**Hand-over note: charging robot for indoor demonstrations**

The customer shows hands-free car charging in showrooms and at fairs. At present a member of staff pushes the plug in. They want a seven-axis charging robot arm that stands on their plinth, with its plug tool and a dummy vehicle inlet to plug into. They will take 60 a year.

What they need:
- 7 kg at the tool flange, counting everything beyond it. The flange is ISO 9409-1-50-4-M6.
- Reach of at least 800 mm from the shoulder pivot to the flange.
- Every joint moves at 150°/s or faster.
- SAE J3400 plug and inlet, with an 80 A cable. The plug needs up to 80 N to push in or pull out.
- The inlet faces the robot about 600 mm from its upright axis, 350 to 400 mm above the plinth.
- The plug must find its way home when it is 2 mm off or 4° askew.
- A plugged-in car may move 30 mm as people get in. The arm must give way.
- After a stop or a power cut the arm stays where it is, and staff can then free it by hand.

What it must fit:
- Plinth top 1,100 x 500 mm for all that stands on it. We may drill and open the top where we like.
- Their control cabinet gives 48 V for the motors (15 A lasting, 30 A for 2 s), separate 48 V and 12 V supplies, and a CAN FD bus.
- No more than 45 kg in all, without plinth and cabinet, so that two people can lift it.

It works indoors, dry, at 10 to 35 °C. Visitors stand close, so it should look finished: white, with no bare cables in sight.

The maker is a small robot builder. Hard moulds and dies are out at this number, and two fitters put each arm together with hand tools.

## Design

**What full stretch asks of each axis**

I start with the arm straight out and level, since that sets the gears. I choose 344 mm from shoulder to elbow along the upper arm and 450 mm from elbow to wrist. With the elbow's and wrist's offsets the pivots can lie 356 + 455 + 92 = 903 mm from shoulder to flange axis, and the flange centre can reach 0.96 m.

The load then gives 7 x 9.81 x 0.96 = 66 N m at the shoulder. I estimate the moving links at 17 kg with a mean lever of 0.45 m, another 75 N m. With the tool's overhang I take 146 N m. The same count gives about 89 N m for the upper arm roll, 72 for the elbow and 15 for the wrist axes. The upright base axis carries no weight torque; acceleration and side forces load it.

**An elbow that folds**

The arm must park compactly and still reach a low inlet close by, so the elbow has to fold nearly flat. An in-line elbow is simpler, but two links 120 mm across would meet long before that. I set the elbow axis 92 mm off the upper arm's roll axis and 80 mm off the forearm's. Folded, the two roll axes lie 172 mm apart. The price is lever: the 92 mm adds to the torque on the upper arm roll.

**Drives**

Each joint is one unit: strain wave gear, frameless motor, brake, two encoders and drive board round a hollow shaft. Planetary gears would waste less torque, but their play shows at the plug, 0.9 m out. At 75% gear efficiency:

- Base: 1.2 N m x 161 x 0.75 = 145 N m, rated 140.
- Shoulder: 1.4 x 160 x 0.75 = 168, rated 165 against 146.
- Upper arm roll and elbow: 0.83 x 161 x 0.75 = 100, against 89 and 72.
- Wrist axes: 0.3 x 121 x 0.75 = 27, rated 26 against 15.

The plug's push adds 80 N x 0.164 m = 13 N m at wrist pitch. With the weight that comes to about the rated torque for a moment, and the peak is 50.

A size 25 gear bears about 140 N m on average, which suits the base and the elbow but not the shoulder. The shoulder takes size 32, whose circular spline is 110 mm across. Covers of 120 with 3 mm walls leave 114 inside, so no housing fits round it. I bolt that spline between the two housings and let the cup turn the output. In the other joints the cup stands still and the spline turns.

The arm has to feel the car. Motor current could serve as the sensor, but gear friction hides small forces. So each joint has a torque sensor of 7075 aluminium with four gauged spokes. The cup is clamped to it through a diamond-coated shim. In the large joint twelve M4 at 4.8 kN on a 33 mm circle hold 12 x 4,800 x 0.4 x 0.0165 = 380 N m. Bare faces, at a friction of 0.15, would hold 143 against a peak of 220, so the shim may not be left out.

Crossed roller bearings carry the tilting load, 60 x 90 x 13 in the two largest joints. Spring-applied brakes hold the motor shafts: 2 N m x 160 = 320 N m at the shoulder.

**Frames inside, skin outside**

A printed nylon shell could be both skin and structure, but it is too soft for a steady plug. Frames milled from solid would turn most of each block into chips, because the links swerve and are hollow. At 60 sets a year I have the base and four link frames sand cast in A356 with cores, then milled at their seats. The tubes' walls are 5 mm, and 6.5 in the upper arm. The two elbow necks carry forearm, wrist and load, so their roots get fillets of 8 to 14 mm. Even so I estimate 54 to 59 MPa there at full stretch, against about 60 that a casting bears in fatigue. The two elbow frames are therefore milled from 7075, which bears about 160, or 160 / 59 = 2.7 times the stress; that costs more chips and money.

The skin is fourteen cover halves in PA12, sintered and painted white, 3 mm thick. Moulding them would take fourteen hard tools. Their collars close on foam tape 1.5 mm thick, squeezed to 1, which takes up the prints' tolerance. M3 screws go into inserts.

Housings are turned from 7075 and 6061, and motor shafts and flanges from 42CrMo4. The hollow shafts are stainless. Boards, gears, motors, brakes, bearings and seals are bought or made to order.

**Two separate cable routes**

The arm's own harness is at most 4.4 mm thick and runs from board to board through the hollow shafts. The charging cable cannot follow it: two 7 mm cores side by side need 14 mm, and the elbow's lined bore is 12. It runs outside in a 44 mm conduit, clamped at both ends and sliding through two flared loops strapped to the arm. That also keeps charging voltage out of the links. But the conduit limits movement. With it fitted, the controller keeps the four roll axes within 30° of the parked pose, and the conduit's path under its 1,620 mm length. The charging moves need 1,580.

**Plug, camera and inlet**

A rigidly held plug would jam on a small aiming error. The plug's collar therefore sits between four soft EPDM cushions, in a pocket milled half in the tool frame and half in its clamp. It can shift 2.5 mm or tilt 5° before metal stops it. An 8 mm camera in the corner of the plug box takes its fix 180 mm from the inlet, where the plug hides none of it.

The dummy inlet stands on two lengths of 45 mm slotted profile. The arm stands on an 8 mm steel plate with an 86 mm opening, so board 1 can be reached from below. A formed ABS box and a printed step hide the foot.

**Building and servicing it**

Each joint is closed on the bench. The fitters mesh the splines while the cup is still round. In six joints the wave generator then goes in; in the shoulder the meshed gear slides over it. Frames and joints are bolted up from the base outward. The harness is drawn through and the bare arm is run before most covers go on; the base's two covers and the two in the elbow's fold go on earlier. Key plate, board, hollow shaft, encoder carrier and brake unscrew in turn on the bench.

**Check against the brief**

- 7 kg at the flange: the rated torques hold it at full stretch. The upper arm roll has least to spare, 89 of 100 N m. The elbow frames are still to be tested under that load.
- Reach 800 mm: the bare arm gives 903. With the conduit fitted, its length decides which poses are allowed; to be tested.
- 150°/s: designed for 150, and 180 at the wrist; to be tested under load.
- Visitors close by: missed so far. At full stretch the shoulder alone moves the flange at 2.6 rad/s x 0.96 m = 2.5 m/s. With the elbow, 0.60 m from the flange, turning the same way it is 2.6 x (0.96 + 0.60) = 4.1 m/s. Safety scanners that see all round the plinth must stop the arm before anyone comes within its reach, which keeps visitors further back. While it is plugged in and yields to the car, a monitored slow speed must protect them instead.
- Supply: shoulder and elbow together at rated torque and full speed give 590 + 350 = 940 W, about 20 A before losses and above the lasting 15 A. All seven axes would come to 500 + 590 + 2 x 350 + 3 x 110 = 2,120 W, or 44 A against 30 A for 2 s, so the controller must plan moves round both limits. Brakes and gate drivers use the separate 48 V and 12 V, and the boards CAN FD.
- 45 kg: I estimate 38 to 40; to be weighed.
- Plinth: met, 956 x 422 mm of 1,100 x 500.
- Inlet place: met, its box front 604 mm out for about 600, and its centre 378 high for 350 to 400.
- Flange, plug and inlet standards, 80 A: plug and inlet met by the bought coupler. The flange's holes and recess fit, but its rim is 76 mm across, not 63, and needs a step. The cable's 80 A isn't shown; its cores' section and their heat in the conduit must be worked out.
- 80 N plug force: within the wrist's peak torque; to be tested.
- 2 mm or 4° misalignment: the float allows 2.5 mm or 5°; whether the plug then slides home is to be tested.
- Car moving 30 mm: the brakes stay open while charging and the sensors let the arm yield, up to 40 mm; to be tested. After a stop or power cut only the plug's 2.5 mm of float is left, so a release for that case must be worked out.
- Stop and power cut: all brakes close without power. To free one axis at a time by hand, the customer's cabinet needs a hold-to-run button and a battery on the brakes' supply; to be agreed and tested. A freed shoulder or elbow can sink, so the arm must be held up first.
- 10 to 35 °C: to be tested. The motors are shut in and work near the top of what that allows.
- White covers, no bare cables: met.
- No hard moulds, hand tools: met, with a hand press for the bearings.

Some weak spots remain, and the last two I can't accept. The stress in the two elbow necks is only estimated, so they need a load test. The elbow covers run 0.5 mm apart, which two prints at ±0.3 mm can use up, and an occasional edge will want easing by hand, so the gap must grow to 1 mm, as at the shoulder. There are no hard stops; the controller alone watches the limits. Base, shoulder and elbow need buffered stops, worked out for full speed and peak torque, or safety-rated limits that cut the power where the (114 - 106) / 2 = 4 mm between covers and joint is too little for a stop; either may cost a few degrees of travel.

The model that follows lacks these things, and its release waits for them all:

- the end stops, or the safety-rated limits in their place
- the visitors' protection, with its distance set from the measured stopping time
- the plugged-in arm's release after a stop or power cut, the charging cores' section, the flange's step and the wider elbow gap.

design.py (build123d, millimetres) builds the pieces and their assembly, and ends with product, the parts list, where each made piece names the folder of its shop programs. Its other words: bodies: what moves as one, the first standing still; joins: how the copies of a body hold; joints: a tree, each at 0 in the pose drawn; couples: gears, screws, belts and cables; cables: drawn only; order: each copy with the way it comes from, and how far; show: about six seconds of the product at work; stands: false if it is held, hung or bolted down; mounted: what a wall, door or bench holds; yearly: how many are made in a year; spec: the ratings, loads, sizes and flows of such a product; drives: what moves each axis; tools: tool points with their payload; unit: two parts of one bought reducer or screw. Part 1 of 4:

FILE: design.py
"""Seven-axis charging robot with its plug box, base box and dummy vehicle inlet."""

import functools
import math
from collections import defaultdict
from types import SimpleNamespace

from build123d import *


# ---------------------------------------------------------------- axes
# In each link, z runs along the roll axis, y along the pitch axis, and +x is the link's back.
SHOULDER_Z = 360
UPPER_ARM, ELBOW_IN, ELBOW_OUT = 344, 92, 80
FOREARM, WRIST_DROP, WRIST_OUT, FLANGE_Z = 450, 12, 92, -114
LEAN, BEND, NOD = 57, 151, 100  # axes 2, 4 and 6 as drawn, from the upright arm

LINK_1 = Pos(0, 0, SHOULDER_Z)
LINK_2 = LINK_3 = LINK_1 * Rot(0, LEAN, 0)
ELBOW = Pos(-ELBOW_IN, 0, UPPER_ARM)
LINK_4 = LINK_3 * ELBOW * Rot(0, -BEND, 0)
LINK_5 = LINK_4 * Pos(ELBOW_OUT, 0, 0)
WRIST = Pos(-WRIST_DROP, 0, FOREARM)
LINK_6 = LINK_7 = LINK_5 * WRIST * Rot(0, NOD, 0) * Pos(-WRIST_OUT, 0, 0)

# ---------------------------------------------------------------- fasteners and fits
PITCH = {2: 0.4, 2.5: 0.45, 3: 0.5, 4: 0.7, 5: 0.8, 6: 1.0, 8: 1.25, 10: 0.75, 12: 0.5, 15: 0.5, 20: 0.75, 32: 1.5}  # from 10 on they are fine
TAP_DRILL = {2: 1.6, 2.5: 2.05, 3: 2.5, 4: 3.3, 5: 4.2, 6: 5.0, 8: 6.8, 10: 9.2, 12: 11.5, 15: 14.5, 20: 19.25, 32: 30.5}
CLEARANCE = {2: 2.4, 2.5: 2.9, 3: 3.4, 4: 4.5, 5: 5.5, 6: 6.6, 8: 9}
HEAD = {2.5: 4.5, 3: 5.5, 4: 7, 5: 8.5, 6: 10, 8: 13}  # ISO 4762
COUNTERBORE = {2.5: 5, 3: 5.9, 4: 7.6, 5: 9.5, 6: 11, 8: 15}
COUNTERSINK = 2.3  # times the thread, for ISO 10642
SLIP, PRESS, BOND = 0.04, 0.05, 0.06  # on diameter; a press fit has both its faces ground
REGISTER, P6 = 0.02, 0.03  # the play in the fits that centre the two splines (H6/h6), and the grip of the wave generator on its shaft
K7, H7 = 0.01, 0.02  # the grip on a ball bearing's outer ring, and the play round one that a spring pushes
DRAW = 0.2  # between two pieces whose screws clamp a bearing ring
LEAD = 0.4  # lead-in chamfer
DOWEL = 3


def spaced(count, first=0):
    return tuple(first + 360 * k / count for k in range(count))


# ---------------------------------------------------------------- joints
# In a joint, z runs from the output face to the drive board, and +x points at the neck of the frame.
BOLTS = spaced(9, 20)  # a frame's neck covers the first and the last
ELBOW_BOLTS = (*spaced(8)[1:-1], spaced(16)[-3])  # clear of the inner elbow's two flats; the last stands back from its neck
NECK_BOLTS = (18, 352)  # at joint 4 two more go through that neck's root, so that the housing stiffens the ring
LINK_BOLTS = spaced(10)[2:-1]  # seven of ten places: a straight driver passes the link's tube at each
STACK_BOLTS, SIX, CUP_BOLTS, SPLINE_BOLTS, HUB_BOLTS = spaced(3), spaced(6, 30), spaced(12, 15), spaced(16), spaced(2, 90)
BRAKE_BOLTS = BOARD_BOLTS = FLANGE_DOWELS = KEY_BOLTS = spaced(3, 60)
DOWEL_ANGLE, SENSOR_LEAD_ANGLE, MOTOR_LEAD_ANGLE = 330, 30, 90
LEAD_WAY, LINER = 8, 0.5  # the sensor's plug passes the first
SPIGOT, STEP, SHIM, CUP_WALL, CUP_BOSS, CUP_PLATE, SEAL = 2, 1.5, 0.2, 0.5, 3, 14, 4
SPOKES, WINDOW_R, POTTING, GAUGE = 4, 3, 2, (4, 2.5, 0.3)
LIP, LIP_BOSS, RETAINER, RETAINER_CIRCLE, RETAINER_RIM = 1.2, 7.5, 2, 4, 10  # round the motor bearing; the diameters count from its outside
KEY_PLATE, KEY_CIRCLE, KEY_RIM, KEY_SLOTS, KEY_SLOT, KEY_PLAY = 2, 7, 13, 4, 3, 0.2  # round the hollow shaft's nose; the diameters count from its outside
WASHER, FLAT, HUB_FLAT = 1, 0.5, 1  # the wave washer as fitted, and the depths of the flats that drive the wave generator and the brake disc
TUBE_THREAD, CARRIER, RING_WIDTH, RING_GAP = 5, 2, 2, 1.4  # the gap takes the encoder chips, 0.9 high
BOARD, BOARD_POST, RIM_RELIEF = 1.6, (8, 3), 12  # the board stands on three posts: wide, high
TIE, TIE_HOLE, TIE_SPAN, LEAD_HEIGHT = (1.8, 0.8), 2.2, 5.6, 2.6  # a cable tie's strap, its two holes in a board, and a lead's middle over the board
PLUG_LENGTH = {"XT30": 9, "MR30": 9, "Pico-Lock 2": 4, "Pico-Lock 4": 4, "Pico-Clasp 4": 4, "GH 2": 4, "GH 4": 4}  # what a plug needs before its socket's mouth
Z_KEY = -SPIGOT - DRAW - KEY_PLATE  # the hollow shaft's nose
SHIELD, SHIELD_BOSS, CAM_DISH, CAM_HUB, CUP_RING, SENSOR_RELIEF = 3, 39, 3, 4, 5.5, 0.5  # in the shoulder: the motor's end shield, the cam, the cup's plate, and the room before the spokes
OUTPUT_LEAD_ANGLE, GROMMET = SENSOR_LEAD_ANGLE + 90, 8  # where the shoulder sensor's lead leaves through the output, and the length of its grommet


def joint_size(**sizes):
    """One size of joint, with the stations along its axis."""
    j = SimpleNamespace(**sizes)
    j.z_roller = j.plate + 5
    j.z_shoulder = j.z_roller + j.roller[2]
    j.z_flange = j.z_shoulder + 3 + j.disc
    j.z_case = j.z_flange + j.gear
    j.z_motor = j.z_case + j.flanges[0]
    j.z_mount = j.z_motor + j.flanges[1]
    if j.cup_turns:
        j.z_gauges, j.z_cup, j.z_spline = j.z_flange + SENSOR_RELIEF, j.z_motor - j.cup_length, j.z_case
        j.z_shim, j.z_cam = j.z_cup - SHIM, (j.z_spline - CAM_HUB, j.z_motor - CAM_DISH)
        j.z_seal, j.z_shield = j.z_cam[1] + 1, j.z_motor + SPIGOT + DRAW
        j.z_nose = j.z_seal + SEAL + 1 + WASHER
        j.z_stator = j.z_nose + j.nose[2] - 1.5
        j.window = (j.boss + 1, j.spline_circle - 7)
    else:
        j.z_spline, j.z_cup, j.z_nose = j.z_flange, j.z_flange + j.cup_length, j.z_flange - STEP - j.nose[2]
        j.z_shim, j.z_cam = j.z_cup, (j.z_nose, j.z_spline + j.spline[1] - 0.5)
        j.z_seal, j.z_gauges = j.z_cup - CUP_BOSS - CUP_PLATE, j.z_cup + SHIM - SPIGOT + j.sensor
        j.z_stator = j.z_gauges + 2.3
        j.window = (j.boss + 3.5, j.cup + 2.5)
    j.z_rear = j.z_stator + j.stator[2] + 2.5
    j.z_brake = j.z_rear - SPIGOT + j.floor
    j.z_retainer = j.z_brake - 0.1 - RETAINER
    j.z_bearing = j.z_retainer - j.bearing[2]
    j.z_hub = j.z_brake + j.brake + 0.5
    j.z_tail = j.z_hub - SPIGOT - DRAW - j.tail[2]
    j.z_rings = j.z_hub + CARRIER + 0.5
    j.z_board = j.z_rings + RING_WIDTH + RING_GAP
    j.clamp_circle, j.motor_circle, j.rear_circle = j.d - 8, (j.body + j.stator[0]) / 2, (j.board + j.brake_room) / 2
    j.hub_circle = j.tail[1] + 4
    j.hat, j.cup_bore = j.body - 10, j.bearing[0] + 2
    j.gauge_circle = sum(j.window) / 2
    return j


# rated: the lasting torque, which the shut-in motor gives and the gear bears as its average. peak: the controller's limit, which the gear bears again and again. holding: the brake's torque.
# d, case, body, board: the diameters of the output end, the bolted flanges, the motor end and the board's seat. gear_room, brake_room: the bores round gear and brake.
# rim: the flange of a frame that meets it. roller, nose, bearing, tail: bore, outside, width. stator: outside, bore, length. spline: outside, width. tube: outside, bore.
# disc, register: the output flange's thickness, and its seat. flanges: the thicknesses of the two that lie between output housing and frame. stack: the lengths of their screws, dowel and bolts.
# Circular spline, cup, its length and its boss have the sizes of the cup sets 32, 25 and 17. floor: that of the brake housing. motor_ring: bore, outside.
# sensor, spoke: the depth and the width of the torque sensor's spokes.
# sockets: the plug that each takes, the place (x, y) of its mouth on the board, and the angle at which it faces.
GEAR_25 = dict(gear_size=25, ratio=160, cup_turns=False, spline=(85, 10), register=85, spline_circle=75, spline_screw=4, cup=64, cup_length=34, boss=40, cup_circle=33, cup_screw=4)
LARGE = joint_size(name="Large", d=106, case=106, rim=109, circle=98, screw=5, bolts=BOLTS, plate=8, pilot=76, link_circle=94, link_screw=5, roller=(60, 90, 13), land=68,
                   flange_circle=48, flange_screw=6, flange_grip=10, disc=5, **GEAR_25, gear=23, gear_room=90, flanges=(6, 6), stack=(20, 20, 22),
                   seal=32, sensor=6, spoke=16, body=84, stator=(70, 48, 36), rotor=36, nose=(30, 37, 4), bearing=(25, 37, 7), floor=8, brake_room=70, board=84,
                   shaft_bore=21, tube=(20, 17), tail=(20, 27, 4), brake=14, brake_circle=60, hub_d=36, motor_ring=(41, 55), output_ring=34.5, waist=(23, 35, 96),
                   clamp_screws=12, wire=2.4, lead_hole=8, motor="1.2 N m 500 W", holding=2, rated=140, peak=220, speed=150,
                   sockets={"rim": ("XT30", 5, -23, 20), "centre": ("XT30", 21, 0, 180), "motor": ("MR30", -15, 26.5, 28), "brake": ("GH 2", 5.5, 29, 125), "sensor": ("GH 4", 26, 20.5, 0)})
# The shoulder is a large joint with the next gear. No housing has room round that circular spline, so it is bolted in between the housings, and the cup and the torque sensor turn with the output.
SHOULDER = joint_size(**vars(LARGE) | dict(name="Shoulder", case=108, circle=100, bolts=tuple(a for a in spaced(12)[2:-1] if a not in STACK_BOLTS), gear_size=32, cup_turns=True, spline=(110, 14),
                                           cup=82, cup_length=42, boss=52, cup_circle=42, cup_screw=5, gear=36, flanges=(14, 8), stack=(30, 30, 32), sensor=7.3, spoke=10,
                                           stator=(70, 48, 40), nose=(25, 32, 4), waist=(23, 53, 96), motor="1.4 N m 590 W", rated=165))
MEDIUM = joint_size(name="Medium", d=96, case=104, rim=105, circle=96, screw=4, bolts=ELBOW_BOLTS + NECK_BOLTS, plate=6, pilot=68, link_circle=88, link_screw=4, roller=(50, 80, 13), land=57,
                    flange_circle=40, flange_screw=5, flange_grip=10, disc=3.5, **GEAR_25, gear=24.5, gear_room=89, flanges=(4, 6), stack=(16, 18, 17),
                    seal=26, sensor=6, spoke=12, body=84, stator=(70, 48, 26), rotor=41, nose=(25, 32, 4), bearing=(20, 32, 7), floor=5, brake_room=60, board=74,
                    shaft_bore=16, tube=(15, 13), tail=(15, 21, 4), brake=13, brake_circle=51, hub_d=31, motor_ring=(30, 44), output_ring=29, waist=(21, 43, 94),
                    clamp_screws=12, wire=2.1, lead_hole=8, motor="0.83 N m 350 W", holding=1.2, rated=100, peak=120, speed=150,
                    sockets={"rim": ("XT30", 8, -21.5, 20), "centre": ("XT30", 20, 0, 180), "branch": ("Pico-Lock 2", -9.5, -11.5, 50), "motor": ("MR30", -13.5, 22, 29),
                             "brake": ("GH 2", 5.5, 23.5, 125), "sensor": ("GH 4", 21.5, 18, 0)})
SMALL = joint_size(name="Small", d=80, case=80, rim=81, circle=72, screw=3, bolts=BOLTS[1:-1], plate=6, pilot=52, link_circle=66, link_screw=4, roller=(40, 65, 10), land=46,
                   flange_circle=32, flange_screw=4, flange_grip=6, disc=5, cup_turns=False, spline=(60, 6.5), register=60, spline_circle=54, spline_screw=3, cup=43, cup_length=26.5, boss=28,
                   cup_circle=23, cup_screw=2.5, gear=18, gear_room=65, flanges=(5, 6), stack=(20, 20, 17),
                   seal=23, sensor=5, spoke=5, body=64, stator=(50, 33, 22), rotor=24, nose=(20, 27, 4), bearing=(17, 26, 5), floor=6, brake_room=50, board=64,
                   shaft_bore=13, tube=(12, 10), tail=(12, 18, 4), brake=12, brake_circle=41, hub_d=27, motor_ring=(30, 44), output_ring=29, waist=(21, 33, 71),
                   clamp_screws=8, wire=1.4, lead_hole=6, gear_size=17, ratio=120, motor="0.3 N m 110 W", holding=0.5, rated=26, peak=50, speed=180,
                   sockets={"rim": ("Pico-Lock 2", 10, -15.5, 20), "centre": ("Pico-Lock 2", 14, 0, 180), "branch": ("Pico-Clasp 4", -8.5, -11, 52), "motor": ("Pico-Lock 4", -9, 20, 28),
                            "brake": ("GH 2", 4, 17.5, 115), "sensor": ("GH 4", 17.5, 14, 10)})
SIZES = (LARGE, MEDIUM, SMALL, SHOULDER)
# The large joint's pieces that serve in the shoulder too: at its output end, and behind its motor
SHARED_FRONT = ("clamp ring", "key plate", "roller bearing", "output seal", "shaft seal")
SHARED_REAR = ("brake housing", "bearing retainer", "motor bearing", "brake", "brake disc", "brake hub", "tail bearing", "ring carrier", "motor encoder ring", "output encoder ring", "drive board")

# Where the output faces lie, each along its own axis
FACE_1, FACE_2, FACE_3, FACE_4, FACE_5, FACE_6, FACE_7 = 161, -71, 165, 40, 165, 7, -92
X, Y, Z = Vector(1, 0, 0), Vector(0, 1, 0), Vector(0, 0, 1)


def facing(origin, z_dir, x_dir):
    return Plane(origin, x_dir=x_dir, z_dir=z_dir).location


def slant(a, b, degrees):
    """The direction that lies so many degrees from a toward b."""
    return a * math.cos(math.radians(degrees)) + b * math.sin(math.radians(degrees))


NECK_3, NECK_4 = 36, 47  # the elbow necks leave axis 4 at these angles, the inner to its link's back, the outer to its link's roll axis
TOWARD_3, TOWARD_4 = slant(X, -Z, NECK_3), slant(X, Z, 90 - NECK_4)
# For each joint: its size, its housing in the link that holds it, and its output plate in the link that it drives.
HOUSING = {1: facing((0, 0, FACE_1), -Z, X), 2: facing((0, FACE_2, 0), Y, -Z), 3: facing((0, 0, FACE_3), Z, slant(-X, -Y, 22.5)),
           4: ELBOW * facing((0, FACE_4, 0), -Y, slant(X, -Z, 43)), 5: facing((ELBOW_OUT, 0, FACE_5), -Z, slant(-X, Y, 30)),
           6: WRIST * facing((0, FACE_6, 0), -Y, -Z), 7: facing((0, 0, FACE_7), Z, slant(X, Y, 25))}
OUTPUT = {1: facing((0, 0, FACE_1 - SHOULDER_Z), -Z, Y), 2: facing((0, FACE_2, 0), Y, Z), 3: facing((0, 0, FACE_3), Z, -Y),
          4: facing((0, FACE_4, 0), -Y, TOWARD_4), 5: facing((0, 0, FACE_5), -Z, -Y),
          6: facing((WRIST_OUT, FACE_6, 0), -Y, -X), 7: facing((0, 0, FACE_7), Z, slant(-Y, X, 25))}
SIZE = {1: LARGE, 2: SHOULDER, 3: MEDIUM, 4: MEDIUM, 5: SMALL, 6: SMALL, 7: SMALL}
HARNESS, WRIST_HARNESS, TOOL_LEAD = 4.4, 3.6, 2.2
# For each board: the two sockets that take a harness, and its diameter
TIED = {**{n: {"rim": HARNESS, "centre": HARNESS} for n in (1, 2, 3)}, 4: {"rim": HARNESS, "branch": WRIST_HARNESS},
        **{n: {"rim": WRIST_HARNESS, "centre": WRIST_HARNESS} for n in (5, 6)}, 7: {"rim": WRIST_HARNESS, "branch": TOOL_LEAD}}

# ---------------------------------------------------------------- frames
# The foundry delivers them in A356-T6, which bears the screws' heads without washers. Only the two elbow frames are milled, from 7075-T6.
CAST_WALL, UPPER_ARM_WALL, GRIP, SCALLOP, SPOTFACE = 5, 6.5, 8, 12, 6
LONG_SCALLOP = (86, 78)  # where the inner and the outer elbow's neck stands over the screws, their room begins so far behind the seat's face
NECK_GRIP, NECK_SPOTFACE = 18, 8  # the bolts in the inner elbow's neck: the metal under their heads, and the diameter of their seats
RING_GRIP, HORN = 18, 96  # a small joint is held by a thick ring; a horn is the thick arc of a seat, over so many degrees, that carries the neck
PLATE = 8  # the mounting plate
FOOT, FOOT_FLATS, FOOT_HEIGHT, FOOT_BOLTS, FOOT_DOWELS = 164, 120, 20, (76, 120), 144
BASE_GRIP, BASE_PLUG_Z, BASE_BOSS = 28, 24, (30, 38.2)
BASE_PLUG, BASE_PLUG_FLANGE, BASE_PLUG_SCREWS = 20, 25, 19.8  # an M23 flange socket: its hole, its square, and that of its four M3
WINDOW = 16  # where the harness passes a frame's wall
BUSHES = {1: (4, 8), 4: (10, 30), 5: (5.5, 8)}  # the bush in each window: where it begins, and its length


def seat(number, kind, length, grip=GRIP, horn=0, rim=0, wall=CAST_WALL):
    """Where a frame meets a joint: a "mount" takes its housing, a "hub" or a tube's "foot" its output plate. Its z runs into the frame; horn is the diameter of its horn."""
    j, mount = SIZE[number], kind == "mount"
    at = HOUSING[number] * Pos(0, 0, j.z_mount) if mount else OUTPUT[number] * Rot(180, 0, 0)
    circle, screw = (j.circle, j.screw) if mount else (j.link_circle, j.link_screw)
    bore = j.body if mount else j.pilot - 8
    return SimpleNamespace(j=j, kind=kind, at=at, length=length, grip=grip, horn=horn, rim=rim or j.rim, circle=circle, screw=screw, bore=bore, barrel=bore + 2 * wall,
                           scallops=circle + SCALLOP - HEAD[screw] - 1, collar=circle - HEAD[screw] - 1.5, dowel=DOWEL_ANGLE if mount else 0,
                           bolts=[a for a in j.bolts if a not in NECK_BOLTS] if mount else LINK_BOLTS)


SEATS = {0: (seat(1, "mount", FACE_1 - LARGE.z_mount - PLATE, BASE_GRIP),), 1: (seat(1, "foot", 16), seat(2, "mount", 42, horn=112)),
         2: (seat(2, "hub", 42, rim=107.6), seat(3, "foot", 16, rim=97)), 3: (seat(3, "mount", 50, wall=4), seat(4, "mount", 34, wall=4)),
         4: (seat(4, "hub", 25, rim=100), seat(5, "mount", 44, RING_GRIP, 102)),
         5: (seat(5, "foot", 16), seat(6, "mount", 46, RING_GRIP, 88)), 6: (seat(6, "hub", 40), seat(7, "mount", 46, RING_GRIP, 77))}
# A row is one section: the two ends (z, y) of its line in the side view, and its extent across, in x.
TUBES = {
    1: [(-194, -38, -194, 38, -38, 38), (-178, -38, -178, 38, -38, 38), (-150, -31, -150, 43, -37, 37), (-115, -8, -115, 54, -36, 36),
        (-85, 15, -85, 60, -35, 35), (-60, 23, -60, 61, -34, 34), (-28, 24, -28, 60, -33, 33)],
    2: [(20, -111, 20, -74, -33, 33, 50, 2.5), (44, -108, 42, -73.5, -35, 35, 50, 2.6), (68, -95, 57, -69.5, -36, 36, 50, 2.6), (90, -82, 74, -44, -35, 35, 50, 2.3),
        (115, -63, 107, -4, -34, 34), (138, -40, 138, 28, -34, 34), (150, -34, 150, 34, -34, 34), (161, -34, 161, 34, -34, 34)],
    5: [(169, -26, 169, 26, -26, 26), (182, -26, 182, 26, -26, 26), (212, -41, 212, 11, -24, 24), (250, -69, 250, -20, -28, 20),
        (290, -91, 290, -48, -28, 18), (335, -98, 335, -58, -30, 16), (385, -96, 385, -59.5, -33, 14), (428, -93, 428, -54, -35, 13)],
}
WINDOWS = {1: facing((0, 66, -72), -Y, X), 4: facing((57, 60, 44), -Y, X), 5: facing((-10, -102, 390), Y, X)}
# The inner elbow's neck carries forearm, wrist and load. Its rows' lines lie in (z, x) and their extent is in y; last, how full each is (2: an ellipse).
INNER_NECK = [(233, 14, 233, -43, -40, 31, 50, 2.2), (258, 22, 254, -52, -47, 33, 50, 2), (283, 19, 273, -55, -46.5, 25, 50, 2.3),
              (306, -4, 288, -66, -45, -2, 50, 2.4), (333, -37, 300, -84, -50, -10, 50, 2.6), (360, -70, 322, -108, -52, -14, 50, 2.8)]
ROOT_R, INNER_BORE = 8, [(79, 63), (72, 69), (72, 100)]  # the fillets at its roots, and the bore that runs on through it over board 3: diameter, z
INNER_GUSSET = [(-26, 270), (-26, 314), (38, 276), (38, 270)]  # where the wall round joint 3 rises to the neck's back: x, z
INNER_RELIEF = [(110, 0), (125, -7), (128, -60)]  # the room that it leaves before the seat of joint 4, for the next link's cover: diameter, z
# The solid necks of the other compact frames: their outlines (x, z), each at its height y.
NECKS = {4: [(20, [(44, 92), (32, 68), (-10, 44), (36, 2), (96, 48), (96, 92)]), (43, [(64, 88), (50, 66), (-4, 40), (34, 2), (96, 50), (96, 88)]),
             (66, [(54, 48), (48, 42), (8, 30), (16, 16), (62, 42), (62, 50)])],
         6: [(0, [(14, -30), (94, -23), (94, 23), (14, 10)]), (43, [(24, -24), (90, -17), (90, 17), (24, 6)])]}
NECK_R, RIM_FLATS = 4, 95.4
OUTER_HUB, OUTER_HUB_R = (102, 100.5, 98), 14  # the outer elbow's hub: its diameter at each outline of the neck, and the fillets between the two
OUTER_R = 10  # the other fillets at its neck's roots
OUTER_RELIEF = [(122, 0), (124, -30)]  # the room that its neck leaves round joint 4: diameter, z
OUTER_CROWN = [(84, SEATS[4][0].length), (108, 16), (250, 8), (250, 40)]  # its top, which falls away under the covers: diameter, z
OUTER_BACK = (94, 86)  # the corner (x, z) at which the neck's back turns into the ring
OUTER_HORN, OUTER_HORN_END = 180, 102  # its horn runs on round the ring, and is cut off at this x for the upper cover's way in
# The room that the wrist's neck leaves round the pitch axis for the joint, and for the next link's cover and its way in: (from and to diameter, up to y).
RELIEFS = [(0, 115, FACE_6), (SMALL.d - 3, 108, 23)]

# ---------------------------------------------------------------- covers
COLUMN, WALL, SEAM = 120, 3, 0.5
SEAM_1, SEAM_5, SEAM_4, SEAM_6, SEAM_7 = 152, 134, -14, 22, -56
# Rows as above; then, if given, how far along the line the section is widest (per cent) and how full it is (2: an ellipse).
SKINS = {
    1: [(60, -11.5, -60, -11.5, -60, 60), (60, 18, -60, -7, -60, 60), (60, 52, -62, -4, -60, 60), (50, 90, -64, -3, -60, 60, 42), (25, 111, -67, -3, -60, 60, 41),
        (-5, 116, -70, -5, -60, 60, 42), (-38, 105, -74, -11, -60, 60, 46), (-70, 86, -83, -22, -60, 60), (-100, 72, -102, -39, -60, 60),
        (-128, 64, -128, -55, -60, 60), (-165, 60, -165, -60, -60, 60), (-207.5, 60, -207.5, -60, -60, 60)],
    2: [(-60, -12.5, 60, -12.5, -60, 60), (-60, -44, 60, -17, -60, 60), (-60, -76, 62, -20, -60, 60), (-49, -111, 64, -22, -59, 59, 42), (-25, -131, 67, -22, -59, 59, 41),
        (5, -136, 71, -21, -58, 58, 43), (40, -126, 77, -16, -58, 58, 47), (75, -107, 89, -2, -58, 58), (110, -87, 112, 24, -58, 58),
        (150, -70, 150, 50, -59, 59), (185, -62, 185, 59, -60, 60), (217.5, -60, 217.5, 60, -60, 60)],
    5: [(134.5, -60, 134.5, 60, -60, 60), (170, -61, 170, 55, -58, 56), (210, -69, 210, 34, -53, 48), (250, -85, 250, -3, -45, 38), (290, -102, 290, -38, -40, 31),
        (330, -112, 325, -52, -41, 29), (375, -119, 358, -54, -48, 29), (420, -124, 380, -54, -60, 35), (463, -123, 390, -53, -64, 39, 45),
        (493, -102, 395, -50, -64, 40, 46), (502, -68, 397, -44, -64, 40), (502, -35, 398, -28, -64, 40), (502, 6, 398, 6, -64, 40)],
    # The elbow links' lines lie in (z, x) and their extent is in y.
    3: [(218.5, 60, 218.5, -60, -60, 60), (250, 60, 240, -60, -60, 60), (283, 59, 255, -60, -60, 60), (312, 46, 264, -62, -59, 59), (330, 21, 271, -66, -58, 56),
        (339, -8, 278, -72, -57, 52), (347, -37, 288, -85, -60, 49), (362, -68, 306, -110, -66, 48)],
    4: [(133.5, 140, 133.5, 20, -60, 60), (103, 140, 112, 20, -60, 60), (68, 138, 97, 20, -60, 60), (38, 125, 85, 19, -59, 60), (19, 100, 76, 16, -56, 62),
        (10, 70, 66, 10, -52, 66), (1, 42, 55, -4, -49, 72), (-14, 12, 36, -26, -48, 76)],
    # The wrist body's lines lie in an upright plane, turned WRIST_SKEW from x toward y.
    6: [(-55.5, -49, -55.5, 49, -49, 49), (-42, -49, -45, 57, -49, 49, 46), (-22, -48, -31, 88, -49, 49, 37, 2.2), (0, -47, -8, 108, -48, 48, 33, 2.3), (22, -46, 22, 104, -47, 47, 33, 2.3),
        (44, -44, 48, 80, -44, 44, 38, 2.2), (63, -41, 68, 52, -41, 41, 45), (77, -38, 85, 39, -38, 38)],
}
WRIST_SKEW, WRIST_BARREL, WRIST_END, WRIST_TOP, WRIST_CAP = 28, 104, 68, 87, 60
# The elbow barrels, outward from the middle: where they begin to close, the crease (y, diameter) and the crown.
BARRELS = {3: (-30, (-80, 100), -101), 4: (55, (84, 104), 103)}
BLEND, CAP_RIM, CAP_TAB, CAP_BARB = 14, 3.8, (10, 2, 12), 0.75  # a cap's tabs: wide, thick, long
CAP_CROWN = (88, 1.8)  # over board 4 the inner elbow's cap is thinner: across, wall
BOSS, RECESS, INSERT, COLLAR, BOSS_FLOOR = 9, 6.2, 4, 5, 4
LONG_COVERS, LONG_RECESS, LONG_SLOT = (1, 2, 5), 6.5, 4.2  # two long prints differ in length, so their screws stand in slots along the link
LIP_R = 0.4  # rounds the lips that would run out to nothing
RECESS_SLIT = 4.4  # beside joint 1 the base's upper recesses are open down to their floors
SHOULDER_RIM = (-18, -11)  # from and to in y: a bead inside the upper arm's rim, where its skin turns sharply
FOAM, FOAM_GAP = 1.5, 1  # the tape under a collar, and the room that the collar leaves it
# Each link's collars: the joint, the piece of it that they sit on, and how far along it
COLLARS = {0: [(1, "output_housing", LARGE.waist[1] + 1), (1, "motor_housing", LARGE.z_motor + 0.5)], 1: [(1, "output_plate", 1), (2, "output_housing", SHOULDER.z_case - 6)],
           2: [(2, "output_plate", 1), (3, "output_plate", 1)], 3: [(3, "torque_sensor", MEDIUM.z_case - 1), (4, "motor_housing", MEDIUM.z_motor + 0.5)],
           4: [(4, "output_plate", 1), (5, "output_housing", SMALL.waist[1] + 3)], 5: [(5, "output_plate", 0.5), (6, "output_housing", SMALL.z_case - 8)],
           6: [(7, "output_housing", SMALL.z_case - 8)]}
# Cover screws (along the link, y), in the parting.
COVER_SCREWS = {0: [(146, -56.3), (146, 56.3), (48, -53.3), (48, 53.3)],
                1: [(-181, -53), (-181, 53), (-144, -51), (-144, 54), (-60, 15), (53, 40), (-26, 101.5)],
                2: [(203, -54), (203, 53), (153, -62), (146, 41), (74, -100), (-50.5, -92)],
                3: [(237, -54.5), (237, 54.5), (289, -52.5), (289, 52.5)], 4: [(117, -53), (117, 53)],
                5: [(149, -53), (149, 52), (239, -74), (239, 0), (385, -113), (496.5, -60)], 6: [(68, 36), (-6, -42.5)]}
OPEN_SEAMS = (2, 3, 4, 5)  # on these links the first two screws have a recess in both halves
PARTING_KNEE = (297, 60)  # the inner elbow's parting runs straight so far, and joins the neck's middle so far from axis 4
PARTING_R, KNEE_SCREW = {3: 4, 4: 60}, (20, -51)  # the elbows' partings bend on these radii; one screw stands in the outer's bend: so many degrees round it, y
BARREL_SCREWS = {3: [(-52.5, -45)], 4: [(-53, 3), (-53, 30)]}  # these go in from the link's back
# One more screw fixes each pair of covers to a spot face on its frame, against turning and sliding
STAYS = {0: facing((53, 0, 78), X, Y), 1: facing((-53, 0, -195), -X, Y), 2: facing((-47, 0, 161), -X, Y), 3: facing((-51, 0, 234), -X, Y),
         4: facing((ELBOW_OUT - 49, 0, 88), -X, Y), 5: facing((-39, 0, 169), -X, Y), 6: facing((50, 41, -7), Y, X)}
STAY_BOSS, STAY_FLOOR = (7.5, 19.5, 40), 3.5  # its boss is a cone: tip, root, length
TRIM, TRIM_NECK, TRIM_AT = (6.5, 21.5), 90, WRIST * facing((0, 0, 0), Y, X)  # the dark ring at axis 6
ARM_PLATE = (283, 366, -3, 16)  # from and to along the forearm, and across it

# ---------------------------------------------------------------- wrist ring and tool
RING, RING_BORE, RING_END, FLANGE = 98, 86, -108, 76
ISO_CIRCLE, ISO_RECESS, ISO_DOWEL, ISO_BOLTS = 50, 31.5, 6, spaced(4, 45)  # ISO 9409-1-50-4-M6
TOOL_SOCKET_Z, GRIP_ANGLE, GRIP_Z, GRIP_SCREWS, GRIP_THICK = -99.5, 40, -86, 14, 12
RING_SEAM, ADAPTER_SEAM, SEAM_GROOVE = -85, -122, (1, 0.5)  # the fine grooves round ring and adapter: wide, deep
ADAPTER, ADAPTER_PILOT, TOOL_BOLTS, TOOL_DOWEL = 13, 62, spaced(4), (-27.5, 0)
TOOL_Z = FLANGE_Z - ADAPTER
TOOL_X, TOOL_WIDTH, TOOL_HEIGHT, TOOL_WALL = (-124, 42), 72, 65, 3
PLUG_Z, PLUG_BODY, PLUG_OUT = -164, 32, 74
CLAMP_X, CLAMP_SCREWS, CLAMP_WIDTH, CLAMP_DEPTH, TOOL_FRAME = (-118, -78), (24, 53), 64, 24.5, 7
# The plug floats: its collar lies between rubber cushions in a pocket of frame and clamp
PLUG_FLATS, PLUG_FLOAT, PLUG_COLLAR, CUSHION, SQUEEZE = 29, 2.5, 13, 10, 0.5
PLUG_WAY, PLUG_X = PLUG_BODY + 2 * PLUG_FLOAT, sum(CLAMP_X) / 2
POCKET, POCKET_LENGTH, POCKET_R = PLUG_WAY + 2 * PLUG_FLOAT, PLUG_COLLAR + 2 * (CUSHION - SQUEEZE), 3.5
PLUG_SLOT, PLUG_GAP, TONGUE_Z = 39, 3, PLUG_Z - 10  # the box's front is slotted for it from below, and a tongue on the lid closes the slot
CAMERA, CAMERA_AT, CAMERA_X = 8, (23.5, -135.5), TOOL_X[0] + 0.5  # in the corner, from where it sees the whole inlet past the plug
ELBOW_FITTING_AT, FITTING_THREAD, FITTING_RISE = (-38, -162), 32, 32
LUG, LUG_LENGTH, LUG_BARREL, EARTH_ANGLE = 1.5, 20, 7, 45
EARTH_AT, BOX_STAY = (-15, -19), facing((PLUG_X, TOOL_WIDTH / 2, -154), Y, X)  # the frame's earth screw, and the screw that keeps the box from turning
LID_SCREWS = [(x, y) for x in (-68, 34) for y in (-28, 28)]

# ---------------------------------------------------------------- conduit, base box and inlet stand
CONDUIT, LOOP_OUT, LOOP_WIDTH, LOOP_THICK, LOOP_SCREWS = 44, 110, 60, 21, 9
LOOP_FLARE, LOOP_EDGE, STRAP, STRAP_LIFT = 5, 1.5, (9, 1.5), 6.5  # a strap runs through each loop's saddle, so far over the cover, and round the link
LOOP_3, LOOP_4 = 247, 108
BOX_X, BOX_LENGTH, BOX_HEIGHT, BOX_WALL, BOX_R = (20, 222), 422, 141, 3, 10
BOX_DRAFT = 1
CONDUIT_HOLE, CONDUIT_FOOT, BOX_PLATE = (161, 149), (178, 150), (120, -192, 112, 14)
BOX_PLATE_SHEET = 0.8  # stiff enough to be tumbled
BOX_SCREWS, STEP_SCREWS = (60, 120, 180), (-130, 130)
PLINTH_BOLTS = [(-40, -100), (-40, 100), (85, -60), (85, 60), (190, -165), (190, 100)]  # M10
HATCH, SUPPLY_HOLE, SUPPLY_AT = 86, 32, (170, 0)  # the openings for board 1 and for the cabinet's lead
PLATE_EARTH = (170, -62)
STEP_X, STEP_LENGTH, STEP_HEIGHT = -66, 376, 38
STAND = Pos(-649, -36, 0)
POST, POST_SLOT, POST_APART, STAND_FOOT = 45, 10, 196, (92, 260, 20)
INLET_BOX, INLET_BOX_Z, INLET_Z, INLET_FLOOR = (90, 244, 134), 308, 378, 10
INLET_HOOD, INLET_DIMPLES = (40, 104), [(-5, -77), (-5, 77)]  # the hood behind the inlet: deep, wide
HOOD_HEIGHT = 110
INLET_SCREWS = [(-21, 34), (21, 34), (0, -31)]
NOSE = (41, 36, 34)  # SAE J3400: width, height and depth of the coupler's nose


# ================================================================ features
def section(corners):
    """A turned section from corners (diameter, z) or (diameter, z, chamfer), as points (radius, z)."""
    points, out = [Vector(c[0] / 2, c[1]) for c in corners], []
    for k, (corner, p) in enumerate(zip(corners, points)):
        neighbours = (points[k - 1], points[(k + 1) % len(points)])
        out += [p + (q - p).normalized() * corner[2] for q in neighbours] if len(corner) > 2 else [p]
    return [(p.X, p.Y) for p in out]


def turned(corners):
    with BuildPart() as part:
        with BuildSketch(Plane.XZ):
            Polygon(*section(corners), align=None)
        revolve(axis=Axis.Z)
    return part.part


def ring(bore, outside, z0, z1):
    return turned([(bore, z0), (outside, z0), (outside, z1), (bore, z1)])


def circle_of(diameter, angles):
    return [(diameter / 2 * math.cos(math.radians(a)), diameter / 2 * math.sin(math.radians(a))) for a in angles]


def holes(kind, size, places, z, way, depth, sink=0, at=Location()):
    """Like holes that enter at z and run along way (+1 or -1): "plain", "slot" (flat-ended), "ream", "clear", "counterbore", "countersink", "tap" or "tap through"."""
    return SimpleNamespace(kind=kind, size=size, places=places, z=z, way=way, depth=depth, sink=sink, at=at)


def drill(*patterns):
    """Cuts patterns of holes from the part that is being built."""
    for h in patterns:
        d, deep = CLEARANCE[h.size] if h.kind in ("clear", "counterbore", "countersink") else h.size, h.depth
        wall = [(d, 0), (d, deep)]
        if h.kind == "counterbore":
            wall = [(COUNTERBORE[h.size], 0), (COUNTERBORE[h.size], h.sink), (d, h.sink), (d, deep)]
        elif h.kind == "countersink":
            wall = [(COUNTERSINK * h.size, 0), (d, (COUNTERSINK * h.size - d) / 2), (d, deep)]
        elif h.kind == "ream":
            wall += [(d - 0.2, deep), (d - 0.2, deep + 0.6)]
        elif h.kind == "tap":
            wall += [(TAP_DRILL[d], deep), (TAP_DRILL[d], deep + 3 * PITCH[d])]
        cutter = turned([(0, 0), *wall, (0, wall[-1][1])])
        add([h.at * Pos(x, y, h.z) * Rot(0 if h.way > 0 else 180, 0, 0) * cutter for x, y in h.places], mode=Mode.SUBTRACT)


def rod(diameter, start, way, length):
    return Solid.make_cylinder(diameter / 2, length, Plane(start, z_dir=way))


def block(xs, ys, zs):
    return Pos(sum(xs) / 2, sum(ys) / 2, sum(zs) / 2) * Solid.make_box(*(abs(b - a) for a, b in (xs, ys, zs)), Plane([-abs(b - a) / 2 for a, b in (xs, ys, zs)]))


def even(rows):
    """Sections at even steps, on smooth curves through the rows."""
    steps = [(math.dist(a[:2], b[:2]) + math.dist(a[2:4], b[2:4])) / 2 for a, b in zip(rows, rows[1:])]
    rates = [[(v - u) / h for u, v in zip(a, b)] for a, b, h in zip(rows, rows[1:], steps)]
    slopes = [rates[0], *([(p * k + q * h) / (h + k) if p * q else 0 for p, q in zip(a, b)] for a, b, h, k in zip(rates, rates[1:], steps, steps[1:])), rates[-1]]
    out, count = [], 3 * len(rows)
    for i in range(count):
        s, k = i * sum(steps) / (count - 1), 0
        while k < len(steps) - 1 and s > steps[k]:
            s, k = s - steps[k], k + 1
        t, h = s / steps[k], steps[k]
        out.append([(1 + 2 * t) * (1 - t) ** 2 * a + t * (1 - t) ** 2 * h * p + t * t * (3 - 2 * t) * b + t * t * (t - 1) * h * q for a, b, p, q in zip(rows[k], rows[k + 1], slopes[k], slopes[k + 1])])
    return out


AROUND = 36


def outline(first, u0, v0, u1, v1, w0, w1, widest, full):
    """Points round one section, from the angle first."""
    a, b, points = Vector(u0, v0), Vector(u1, v1), []
    middle = a + (b - a) * widest / 100
    for turn in spaced(AROUND, first):
        x, y = math.cos(math.radians(turn)), math.sin(math.radians(turn))
        r = (abs(x) ** full + abs(y) ** full) ** (-1 / full)
        points.append(middle + (b - a) / 2 * x * r + ((a + b) / 2 - middle) * (x * r) ** 2 + Z * ((w0 + w1) / 2 + (w1 - w0) / 2 * y * r))
    return points


def lofted(rows, across=(Y, X), wall=0, past=(1, 1), first=45):
    """A smooth solid through rows whose lines lie in z and across[0]. With wall: the room inside it, which runs past its two ends."""
    grid, net, half = [outline(first, *row) for row in even([(*row, *(50, 2)[len(row) - 6:]) for row in rows])], [], AROUND // 2
    for i, points in enumerate(grid):
        if wall:
            ahead, behind = grid[min(i + 1, len(grid) - 1)], grid[max(i - 1, 0)]
            square = (points[half // 2] - points[0]).cross(points[half] - points[0]).normalized()
            square *= math.copysign(1, square.dot(ahead[0] + ahead[half] - behind[0] - behind[half]))
            end = {0: -past[0], len(grid) - 1: past[1]}.get(i, 0)
            normals = [(points[(k + 1) % AROUND] - points[k - 1]).cross(square if end else ahead[k] - behind[k]).normalized() for k in range(AROUND)]
            points = [p + n * wall * math.copysign(1, n.dot(points[k - half] - p)) + square * end for k, (p, n) in enumerate(zip(points, normals))]
        net.append([Z * p.X + across[0] * p.Y + across[1] * p.Z for p in points + points[:1]])
    side = Face.make_surface_from_array_of_points(net, tol=0.02, min_deg=3, max_deg=3)
    return Solid(Shell([side, *(Face(Wire([edge])) for edge in side.edges() if (edge @ 0 - edge @ 1).length < 1e-4)]))


def machined(corners, patterns=()):
    """A turned piece with its holes."""
    with BuildPart() as part:
        add(turned(corners))
        drill(*patterns)
    return part.part


# ================================================================ the joints' own pieces
def output_lead_way(j, z, depth):
    """The hole for the lead of a sensor that turns with the output."""
    return [holes("plain", LEAD_WAY, circle_of(j.flange_circle, [OUTPUT_LEAD_ANGLE]), z, 1, depth)] if j.cup_turns else []

def output_plate(j):
    """Carries the next link on a pilot, and clamps the roller bearing's inner ring. Three dowels bring it the flange's torque, and the hollow shaft screws into it."""
    core, bore, end = TAP_DRILL[j.tube[0]], j.tube[0] + SLIP, j.z_roller + SPIGOT
    return ([(core, -SPIGOT, LEAD), (j.pilot - SLIP, -SPIGOT, LEAD), (j.pilot - SLIP, 0), (j.d, 0, LEAD), (j.d, j.plate, LEAD), (j.land, j.plate), (j.land, j.z_roller, LEAD),
             (j.roller[0] - SLIP, j.z_roller), (j.roller[0] - SLIP, end, LEAD), (bore, end, LEAD), (bore, TUBE_THREAD - SPIGOT), (core, TUBE_THREAD - SPIGOT)],
            [holes("counterbore", j.flange_screw, circle_of(j.flange_circle, SIX), -SPIGOT, 1, end + SPIGOT, end + SPIGOT - 10),
             holes("tap through", j.link_screw, circle_of(j.link_circle, [-a for a in LINK_BOLTS]), 0, 1, j.plate),
             holes("ream", DOWEL, circle_of(j.link_circle, [0]), 0, 1, j.plate),
             holes("ream", j.flange_screw + REGISTER, circle_of(j.flange_circle, FLANGE_DOWELS), end, -1, 6.5),
             holes("tap", 2, key_holes(j).places, -SPIGOT, 1, 5), *output_lead_way(j, -SPIGOT, end + SPIGOT),
             holes("tap through", j.tube[0], [(0, 0)], -SPIGOT, 1, TUBE_THREAD)])


def clamp_ring(j):
    """Clamps the roller bearing's outer ring, and holds the lip seal."""
    front, back = j.plate + 0.5, j.z_roller + 1 - DRAW
    return ([(j.land + 10, front, LEAD), (j.d, front, LEAD), (j.d, back, LEAD), (j.roller[1] + SLIP, back, LEAD), (j.roller[1] + SLIP, j.z_roller), (j.land + 10, j.z_roller)],
            [holes("countersink", 3, circle_of(j.clamp_circle, spaced(j.clamp_screws, 15)), front, 1, back - front)])


def output_housing(j):
    front, seat_d, (w0, w1, waist) = j.z_roller + 1, j.roller[1], j.waist
    stack_screw, _, bolt = (length - sum(j.flanges) for length in j.stack)
    return ([(seat_d, front, LEAD), (j.d, front, LEAD), (j.d, w0), (waist, w0), (waist, w1), (j.case, w1), (j.case, j.z_case, LEAD), (j.gear_room, j.z_case, LEAD),
             (j.gear_room, j.z_shoulder + 2.5), (seat_d - 7, j.z_shoulder + 2.5), (seat_d - 7, j.z_shoulder), (seat_d, j.z_shoulder)],
            [holes("tap", 3, circle_of(j.clamp_circle, spaced(j.clamp_screws, 15)), front, 1, 5.5),
             holes("tap", j.screw, circle_of(j.circle, j.bolts), j.z_case, -1, bolt + (j.screw + 1) / 4),
             holes("tap", 3, circle_of(j.circle, STACK_BOLTS), j.z_case, -1, min(stack_screw + 2, 10)),
             holes("ream", DOWEL, circle_of(j.circle, [DOWEL_ANGLE]), j.z_case, -1, 5)])


def output_flange(j):
    """Runs in the roller bearing, on an h5 seat. It centres both the circular spline and, by the nose bearing, the wave generator; in the shoulder it centres the torque sensor."""
    front, disc, rim, floor, pocket = j.z_roller + SPIGOT + DRAW, j.z_flange - j.disc, j.register + 3, j.z_flange - STEP, j.z_nose - WASHER
    seat_d, land, bore, register = j.roller[0] - K7, j.land - 2, j.tube[0] + SLIP, j.register + REGISTER
    recess, middle = (j.window[1], [(bore, floor, LEAD)]) if j.cup_turns else (j.cup + 1, [(j.nose[1] + H7, floor, LEAD), (j.nose[1] + H7, pocket), (bore, pocket, LEAD)])
    heads, sink = ("countersink", 0) if j is MEDIUM else ("counterbore", 3)
    return ([(bore, front, LEAD), (seat_d, front, LEAD), (seat_d, j.z_shoulder), (land, j.z_shoulder), (land, disc), (rim, disc, LEAD),
             (rim, j.z_flange + 3), (register, j.z_flange + 3, LEAD), (register, j.z_flange), (recess, j.z_flange), (recess, floor), *middle],
            [holes(heads, j.spline_screw, circle_of(j.spline_circle, SPLINE_BOLTS), disc, 1, j.disc, sink),
             holes("tap", j.flange_screw, circle_of(j.flange_circle, SIX), front, 1, j.flange_grip + 1.6 * PITCH[j.flange_screw]),
             holes("ream", j.flange_screw, circle_of(j.flange_circle, FLANGE_DOWELS), front, 1, 6), *output_lead_way(j, front, floor - front)])


def hollow_shaft(j):
    """Guards the harness, and brings the output's angle back to the encoder. It goes in last, through the tail bearing; a peg spanner in the slots of its nose screws it through the output plate."""
    (outside, bore), back = j.tube, j.z_rings + RING_WIDTH
    return [(bore, Z_KEY), (outside, Z_KEY, 0.3), (outside, back, 0.3), (bore, back)], []


def key_holes(j):
    return holes("countersink", 2, circle_of(j.tube[0] + KEY_CIRCLE, KEY_BOLTS), Z_KEY, 1, KEY_PLATE)


def key_outline(j):
    with BuildSketch() as face:
        Circle((j.tube[0] + KEY_RIM) / 2)
        Circle(j.tube[0] / 2 + 0.5, mode=Mode.SUBTRACT)
        with PolarLocations(j.tube[1] / 2 + 0.1, KEY_SLOTS):
            Rectangle(KEY_SLOT, KEY_SLOT - KEY_PLAY, align=(Align.MIN, Align.CENTER))
    return face.sketch


def retainer_holes(j):
    return holes("countersink", 2, circle_of(j.bearing[1] + RETAINER_CIRCLE, STACK_BOLTS), j.z_retainer + RETAINER, -1, RETAINER)


def retainer_outline(j):
    with BuildSketch() as face:
        Circle((j.bearing[1] + RETAINER_RIM) / 2)
        Circle(j.bearing[1] / 2 - 1.5, mode=Mode.SUBTRACT)
    return face.sketch


def cup_plate(j):
    """Clamps the flexspline's boss to the sensor, clear of its diaphragm, and holds the gear's shaft seal."""
    back, bore = j.z_cup - CUP_BOSS, j.bearing[0] + 0.5
    front = back - CUP_PLATE
    return ([(j.seal, front, LEAD), (j.boss, front, LEAD), (j.boss, back, LEAD), (j.cup_bore - SLIP, back), (j.cup_bore - SLIP, back + SPIGOT, 0.3),
             (bore, back + SPIGOT), (bore, front + SEAL), (j.seal, front + SEAL)],
            [holes("tap", j.cup_screw, circle_of(j.cup_circle, CUP_BOLTS), back, -1, 6.5)])


def torque_sensor(j):
    """A hat round the flexspline. In its crown four slim spokes under strain gauges hold the boss, and carry the whole torque."""
    front, crown, bore, pilot = j.z_case - 3, j.z_gauges - j.sensor, j.bearing[0] + 1, j.gear_room - REGISTER
    return ([(bore, j.z_cup + SHIM), (j.boss + REGISTER, j.z_cup + SHIM), (j.boss + REGISTER, crown, 0.3), (j.cup + 3, crown), (j.cup + 3, front, LEAD), (pilot, front, LEAD),
             (pilot, j.z_case), (j.case, j.z_case, LEAD), (j.case, j.z_motor, LEAD), (j.hat - SLIP, j.z_motor), (j.hat - SLIP, j.z_gauges, LEAD), (bore, j.z_gauges)],
            [holes("clear", j.cup_screw, circle_of(j.cup_circle, CUP_BOLTS), j.z_gauges, -1, j.sensor - SPIGOT),
             holes("clear", j.screw, circle_of(j.circle, j.bolts), j.z_motor, -1, j.flanges[0]),
             holes("clear", 3, circle_of(j.circle, STACK_BOLTS), j.z_motor, -1, j.flanges[0]),
             holes("ream", DOWEL + SLIP, circle_of(j.circle, [DOWEL_ANGLE]), j.z_motor, -1, j.flanges[0])])


def sensor_window(j):
    """Between the spokes along x and along y."""
    with BuildSketch() as face:
        Circle(j.window[1] / 2)
        Circle(j.window[0] / 2, mode=Mode.SUBTRACT)
        with Locations((j.spoke / 2, j.spoke / 2)):
            Rectangle(j.d, j.d, align=(Align.MIN, Align.MIN), mode=Mode.INTERSECT)
        fillet(face.vertices(), WINDOW_R)
    return face.sketch


SENSOR_WINDOWS = [Rot(0, 0, a) for a in spaced(SPOKES, SENSOR_LEAD_ANGLE)]  # one spoke points at the lead's way out


def motor_housing(j):
    """It sits on the whole height of the sensor's hat, and the sensor's lead leaves where a groove inside meets one outside. In the shoulder one bore centres the end shield and the circular spline."""
    stator, body, flange = j.stator[0], j.body - SLIP, j.flanges[1]
    mouth, shoulder = (j.gear_room, j.z_shield + SHIELD) if j.cup_turns else (j.hat, j.z_gauges + 0.5)
    grooves = [] if j.cup_turns else [holes("slot", LEAD_WAY, circle_of(j.body, [SENSOR_LEAD_ANGLE]), j.z_rear, -1, j.z_rear - j.z_mount),
                                      holes("slot", LEAD_WAY, circle_of(j.hat + 1, [SENSOR_LEAD_ANGLE]), j.z_motor, 1, j.z_stator + 6 - j.z_motor)]
    return ([(mouth, j.z_motor, LEAD), (j.case, j.z_motor, LEAD), (j.case, j.z_mount, LEAD), (body, j.z_mount),
             (body, j.z_rear, LEAD), (stator, j.z_rear, LEAD), (stator, j.z_stator), (stator - 2, j.z_stator), (stator - 2, shoulder), (mouth, shoulder)],
            [holes("clear", j.screw, circle_of(j.circle, j.bolts), j.z_mount, -1, flange),
             holes("countersink", 3, circle_of(j.circle, STACK_BOLTS), j.z_mount, -1, flange),
             holes("ream", DOWEL + SLIP, circle_of(j.circle, [DOWEL_ANGLE]), j.z_mount, -1, flange),
             holes("tap", 3, circle_of(j.motor_circle, STACK_BOLTS), j.z_rear, -1, 10.5), *grooves])


def motor_shaft(j):
    """In the shoulder its front journal carries the nose bearing too, against a collar."""
    journal, (front, wave), magnets, neck = j.bearing[0], j.z_cam, j.z_stator + 2.5, j.z_bearing - LIP - 1
    nose, hub, back = journal - 1 + P6, j.z_retainer - 0.3, j.z_tail - 1
    collar = [(journal, j.z_nose + j.nose[2]), (journal + 2, j.z_nose + j.nose[2]), (journal + 2, magnets)] if j.cup_turns else [(journal, magnets)]
    return [(j.shaft_bore, front), (nose, front, LEAD), (nose, wave), (journal, wave, 0.25), *collar, (j.rotor, magnets, LEAD), (j.rotor, neck, LEAD),
            (journal + 2.5, neck), (journal + 2.5, j.z_bearing), (journal, j.z_bearing), (journal, hub, 0.3), (journal - 1, hub), (journal - 1, back, LEAD), (j.shaft_bore, back)], []


def turning_sensor(j):
    """The shoulder's torque sensor, a disc whose rim is screwed to the output flange. Four spokes hold its hub, which takes the cup on a friction shim; their strain gauges are sealed against the grease."""
    rim, hub = j.register, j.cup_bore
    return ([(hub, j.z_gauges), (j.window[1] + 0.5, j.z_gauges), (j.window[1] + 0.5, j.z_flange), (rim, j.z_flange, LEAD), (rim, j.z_shim, LEAD), (hub, j.z_shim, LEAD)],
            [holes("tap through", j.cup_screw, circle_of(j.cup_circle, CUP_BOLTS), j.z_shim, -1, j.sensor),
             holes("tap through", j.spline_screw, circle_of(j.spline_circle, SPLINE_BOLTS), j.z_flange, 1, j.z_shim - j.z_flange)])


def turning_cup_plate(j):
    """Clamps the shoulder's flexspline from inside the cup; its pilot runs through the boss into the sensor."""
    bore, pilot, front, face = j.tube[0] + 2, j.cup_bore - REGISTER, j.z_cup - 2 * SPIGOT, j.z_cup + CUP_BOSS
    return ([(bore, front), (pilot, front, LEAD), (pilot, face), (j.boss, face, LEAD), (j.boss, face + CUP_RING, LEAD), (bore, face + CUP_RING, LEAD)],
            [holes("clear", j.cup_screw, circle_of(j.cup_circle, CUP_BOLTS), face + CUP_RING, -1, CUP_RING)])


def end_shield(j):
    """Closes the shoulder's motor toward the gear, with the shaft seal before its lip and the wave washer and nose bearing behind. It is set in retaining compound, behind the circular spline's pilot."""
    rim, lip, back, end = j.gear_room - REGISTER, j.nose[1] - 4, j.z_shield + SHIELD, j.z_nose + j.nose[2]
    return [(j.seal, j.z_seal, LEAD), (SHIELD_BOSS, j.z_seal, LEAD), (SHIELD_BOSS, j.z_shield), (rim, j.z_shield, LEAD), (rim, back, LEAD), (SHIELD_BOSS, back), (SHIELD_BOSS, end, LEAD),
            (j.nose[1] + H7, end, LEAD), (j.nose[1] + H7, j.z_nose - WASHER), (lip, j.z_nose - WASHER), (lip, j.z_seal + SEAL), (j.seal, j.z_seal + SEAL)], []


def brake_housing(j):
    """The motor bearing's outer ring is clamped between its lip and the retainer, which takes the wave generator's thrust both ways."""
    front, race, pilot, body = j.z_rear - SPIGOT, j.bearing[1], j.stator[0] - SLIP, j.body - 0.4
    rim, lip, recess, floor = j.z_board - BOARD_POST[1], j.z_bearing - LIP, race + RETAINER_RIM + 0.4, j.z_retainer - DRAW
    posts = [(body, j.z_board)] if j.board == j.body else [(body, rim, BOARD_POST[1]), (j.board - 0.4, rim), (j.board - 0.4, j.z_board)]
    return ([(race - 3, lip), (race + LIP_BOSS, lip, 0.3), (race + LIP_BOSS, front), (pilot, front, LEAD), (pilot, j.z_rear), (body, j.z_rear, LEAD), *posts,
             (j.brake_room, j.z_board), (j.brake_room, j.z_brake), (recess, j.z_brake, 0.3), (recess, floor), (race - K7, floor, 0.3), (race - K7, j.z_bearing), (race - 3, j.z_bearing)],
            [holes("counterbore", 3, circle_of(j.motor_circle, STACK_BOLTS), rim, -1, rim - j.z_rear, 3.5),
             holes("tap", 2.5, circle_of(j.rear_circle, BOARD_BOLTS), j.z_board, -1, 5.5),
             holes("tap through", 3, circle_of(j.brake_circle, BRAKE_BOLTS), j.z_brake, -1, j.z_brake - front),
             holes("tap through", 2, retainer_holes(j).places, lip, 1, floor - lip),
             holes("slot", LEAD_WAY, circle_of(j.body, [SENSOR_LEAD_ANGLE]), rim, -1, rim - j.z_rear + 0.5)])


def brake_hub(j):
    """Pressed on against the rear bearing; it holds the tail bearing. The brake slides on and off over its two flats."""
    front, seat_d, nose = j.z_retainer, j.bearing[0] - 1 - PRESS, j.bearing[0] + 2.5
    return ([(seat_d, front, LEAD), (nose, front), (nose, j.z_brake + 0.5), (j.hub_d, j.z_brake + 0.5, LEAD), (j.hub_d, j.z_hub, LEAD),
             (j.tail[1] - K7, j.z_hub, 0.3), (j.tail[1] - K7, j.z_tail), (seat_d, j.z_tail)],
            [holes("tap", 2, circle_of(j.hub_circle, HUB_BOLTS), j.z_hub, -1, 5)])


def ring_carrier(j):
    """Carries the motor's encoder ring on the brake hub, and screens both rings from the brake's coil."""
    bore, pilot, (inside, outside) = j.tail[1] - 3, j.tail[1] - SLIP, j.motor_ring
    return ([(bore, j.z_hub - SPIGOT), (pilot, j.z_hub - SPIGOT, 0.3), (pilot, j.z_hub), (outside + 2, j.z_hub), (outside + 2, j.z_rings + 1), (outside + BOND, j.z_rings + 1, 0.3),
             (outside + BOND, j.z_rings), (inside + 1, j.z_rings), (inside + 1, j.z_hub + CARRIER), (bore, j.z_hub + CARRIER)],
            [holes("countersink", 2, circle_of(j.hub_circle, HUB_BOLTS), j.z_hub + CARRIER, -1, CARRIER)])


def make_output_plate(j):
    return machined(*output_plate(j))


def make_clamp_ring(j):
    return machined(*clamp_ring(j))


def make_output_housing(j):
    return machined(*output_housing(j))


def make_output_flange(j):
    return machined(*output_flange(j))


def make_hollow_shaft(j):
    with BuildPart() as part:
        add(machined(*hollow_shaft(j)))
        with BuildSketch(Plane.XY.offset(Z_KEY)):
            with PolarLocations(j.tube[0] / 2, KEY_SLOTS):
                Rectangle(2 * KEY_SLOT, KEY_SLOT)
        extrude(amount=KEY_PLATE, mode=Mode.SUBTRACT)
    return part.part


def make_key_plate(j):
    """Its tabs lie in the hollow shaft's slots. Its screws press them on the slots' floors, which loads the thread, so the encoder keeps its zero."""
    with BuildPart() as part:
        extrude(Pos(0, 0, Z_KEY) * key_outline(j), KEY_PLATE, dir=Z)
        drill(key_holes(j))
    return part.part


def make_bearing_retainer(j):
    with BuildPart() as part:
        extrude(Pos(0, 0, j.z_retainer) * retainer_outline(j), RETAINER, dir=Z)
        drill(retainer_holes(j))
    return part.part


def make_cup_plate(j):
    return machined(*(turning_cup_plate if j.cup_turns else cup_plate)(j))


def make_torque_sensor(j):
    with BuildPart() as part:
        add(machined(*(turning_sensor if j.cup_turns else torque_sensor)(j)))
        for turn in SENSOR_WINDOWS:
            extrude(Pos(0, 0, j.z_gauges) * turn * sensor_window(j), j.sensor, dir=Z if j.cup_turns else -Z, mode=Mode.SUBTRACT)
    return part.part


def make_end_shield(j):
    return machined(*end_shield(j))


def make_motor_housing(j):
    return machined(*motor_housing(j))


def drive_flat(j, play=0):
    """What is cut from the motor shaft's nose, where the wave generator sits."""
    return block(((j.bearing[0] - 1) / 2 - FLAT + play, j.d), (-j.d, j.d), j.z_cam)


def make_motor_shaft(j):
    with BuildPart() as part:
        add(machined(*motor_shaft(j)))
        add(drive_flat(j), mode=Mode.SUBTRACT)
    return part.part


def rim_reliefs(j):
    """The arcs between the board's posts: first angle, and sweep."""
    post = math.degrees((BOARD_POST[0] + RIM_RELIEF) / j.rear_circle)
    return [(a + post, 360 / len(BOARD_BOLTS) - 2 * post) for a in BOARD_BOLTS]


def make_brake_housing(j):
    """The motor's and the brake's leads are laid into its open slot, with their plugs on."""
    with BuildPart() as part:
        add(machined(*brake_housing(j)))
        with BuildSketch(Plane.XY.offset(j.z_board)):
            for first, sweep in rim_reliefs(j):
                SlotArc(Edge.make_circle(j.rear_circle / 2, start_angle=first, end_angle=first + sweep), RIM_RELIEF)
        extrude(amount=BOARD_POST[1], dir=-Z, mode=Mode.SUBTRACT)
        with BuildSketch(Plane.XY.offset(j.z_board)):
            with PolarLocations(j.brake_room / 2 + 10, 1, MOTOR_LEAD_ANGLE):
                SlotCenterToCenter(20, j.lead_hole)
        extrude(amount=j.z_rear - SPIGOT - j.z_board, mode=Mode.SUBTRACT)
    return part.part


def make_brake_hub(j):
    flat = j.hub_d / 2 - HUB_FLAT
    with BuildPart() as part:
        add(machined(*brake_hub(j)))
        with BuildSketch(Plane.XZ):
            Polygon(*section([(2 * flat, j.z_brake + 0.5), (j.d, j.z_brake + 0.5), (j.d, j.z_hub), (2 * flat - 4 * LEAD, j.z_hub), (2 * flat, j.z_hub - 2 * LEAD)]), align=None)
            mirror(about=Plane.YZ)
        extrude(amount=j.hub_d, both=True, mode=Mode.SUBTRACT)
    return part.part


def make_ring_carrier(j):
    return machined(*ring_carrier(j))


def board_notches(j):
    """Where the leads pass the board's rim: diameter, angle and width."""
    return [(j.brake_room, MOTOR_LEAD_ANGLE, j.lead_hole), (j.board - 3, SENSOR_LEAD_ANGLE, LEAD_WAY / 2)]


def tie_at(j, name):
    """Where a harness is tied to the board, just before its plug; x runs on along the harness."""
    plug, x, y, faces = j.sockets[name]
    return Pos(x, y) * Rot(0, 0, faces) * Pos(PLUG_LENGTH[plug] + 1.5, 0)
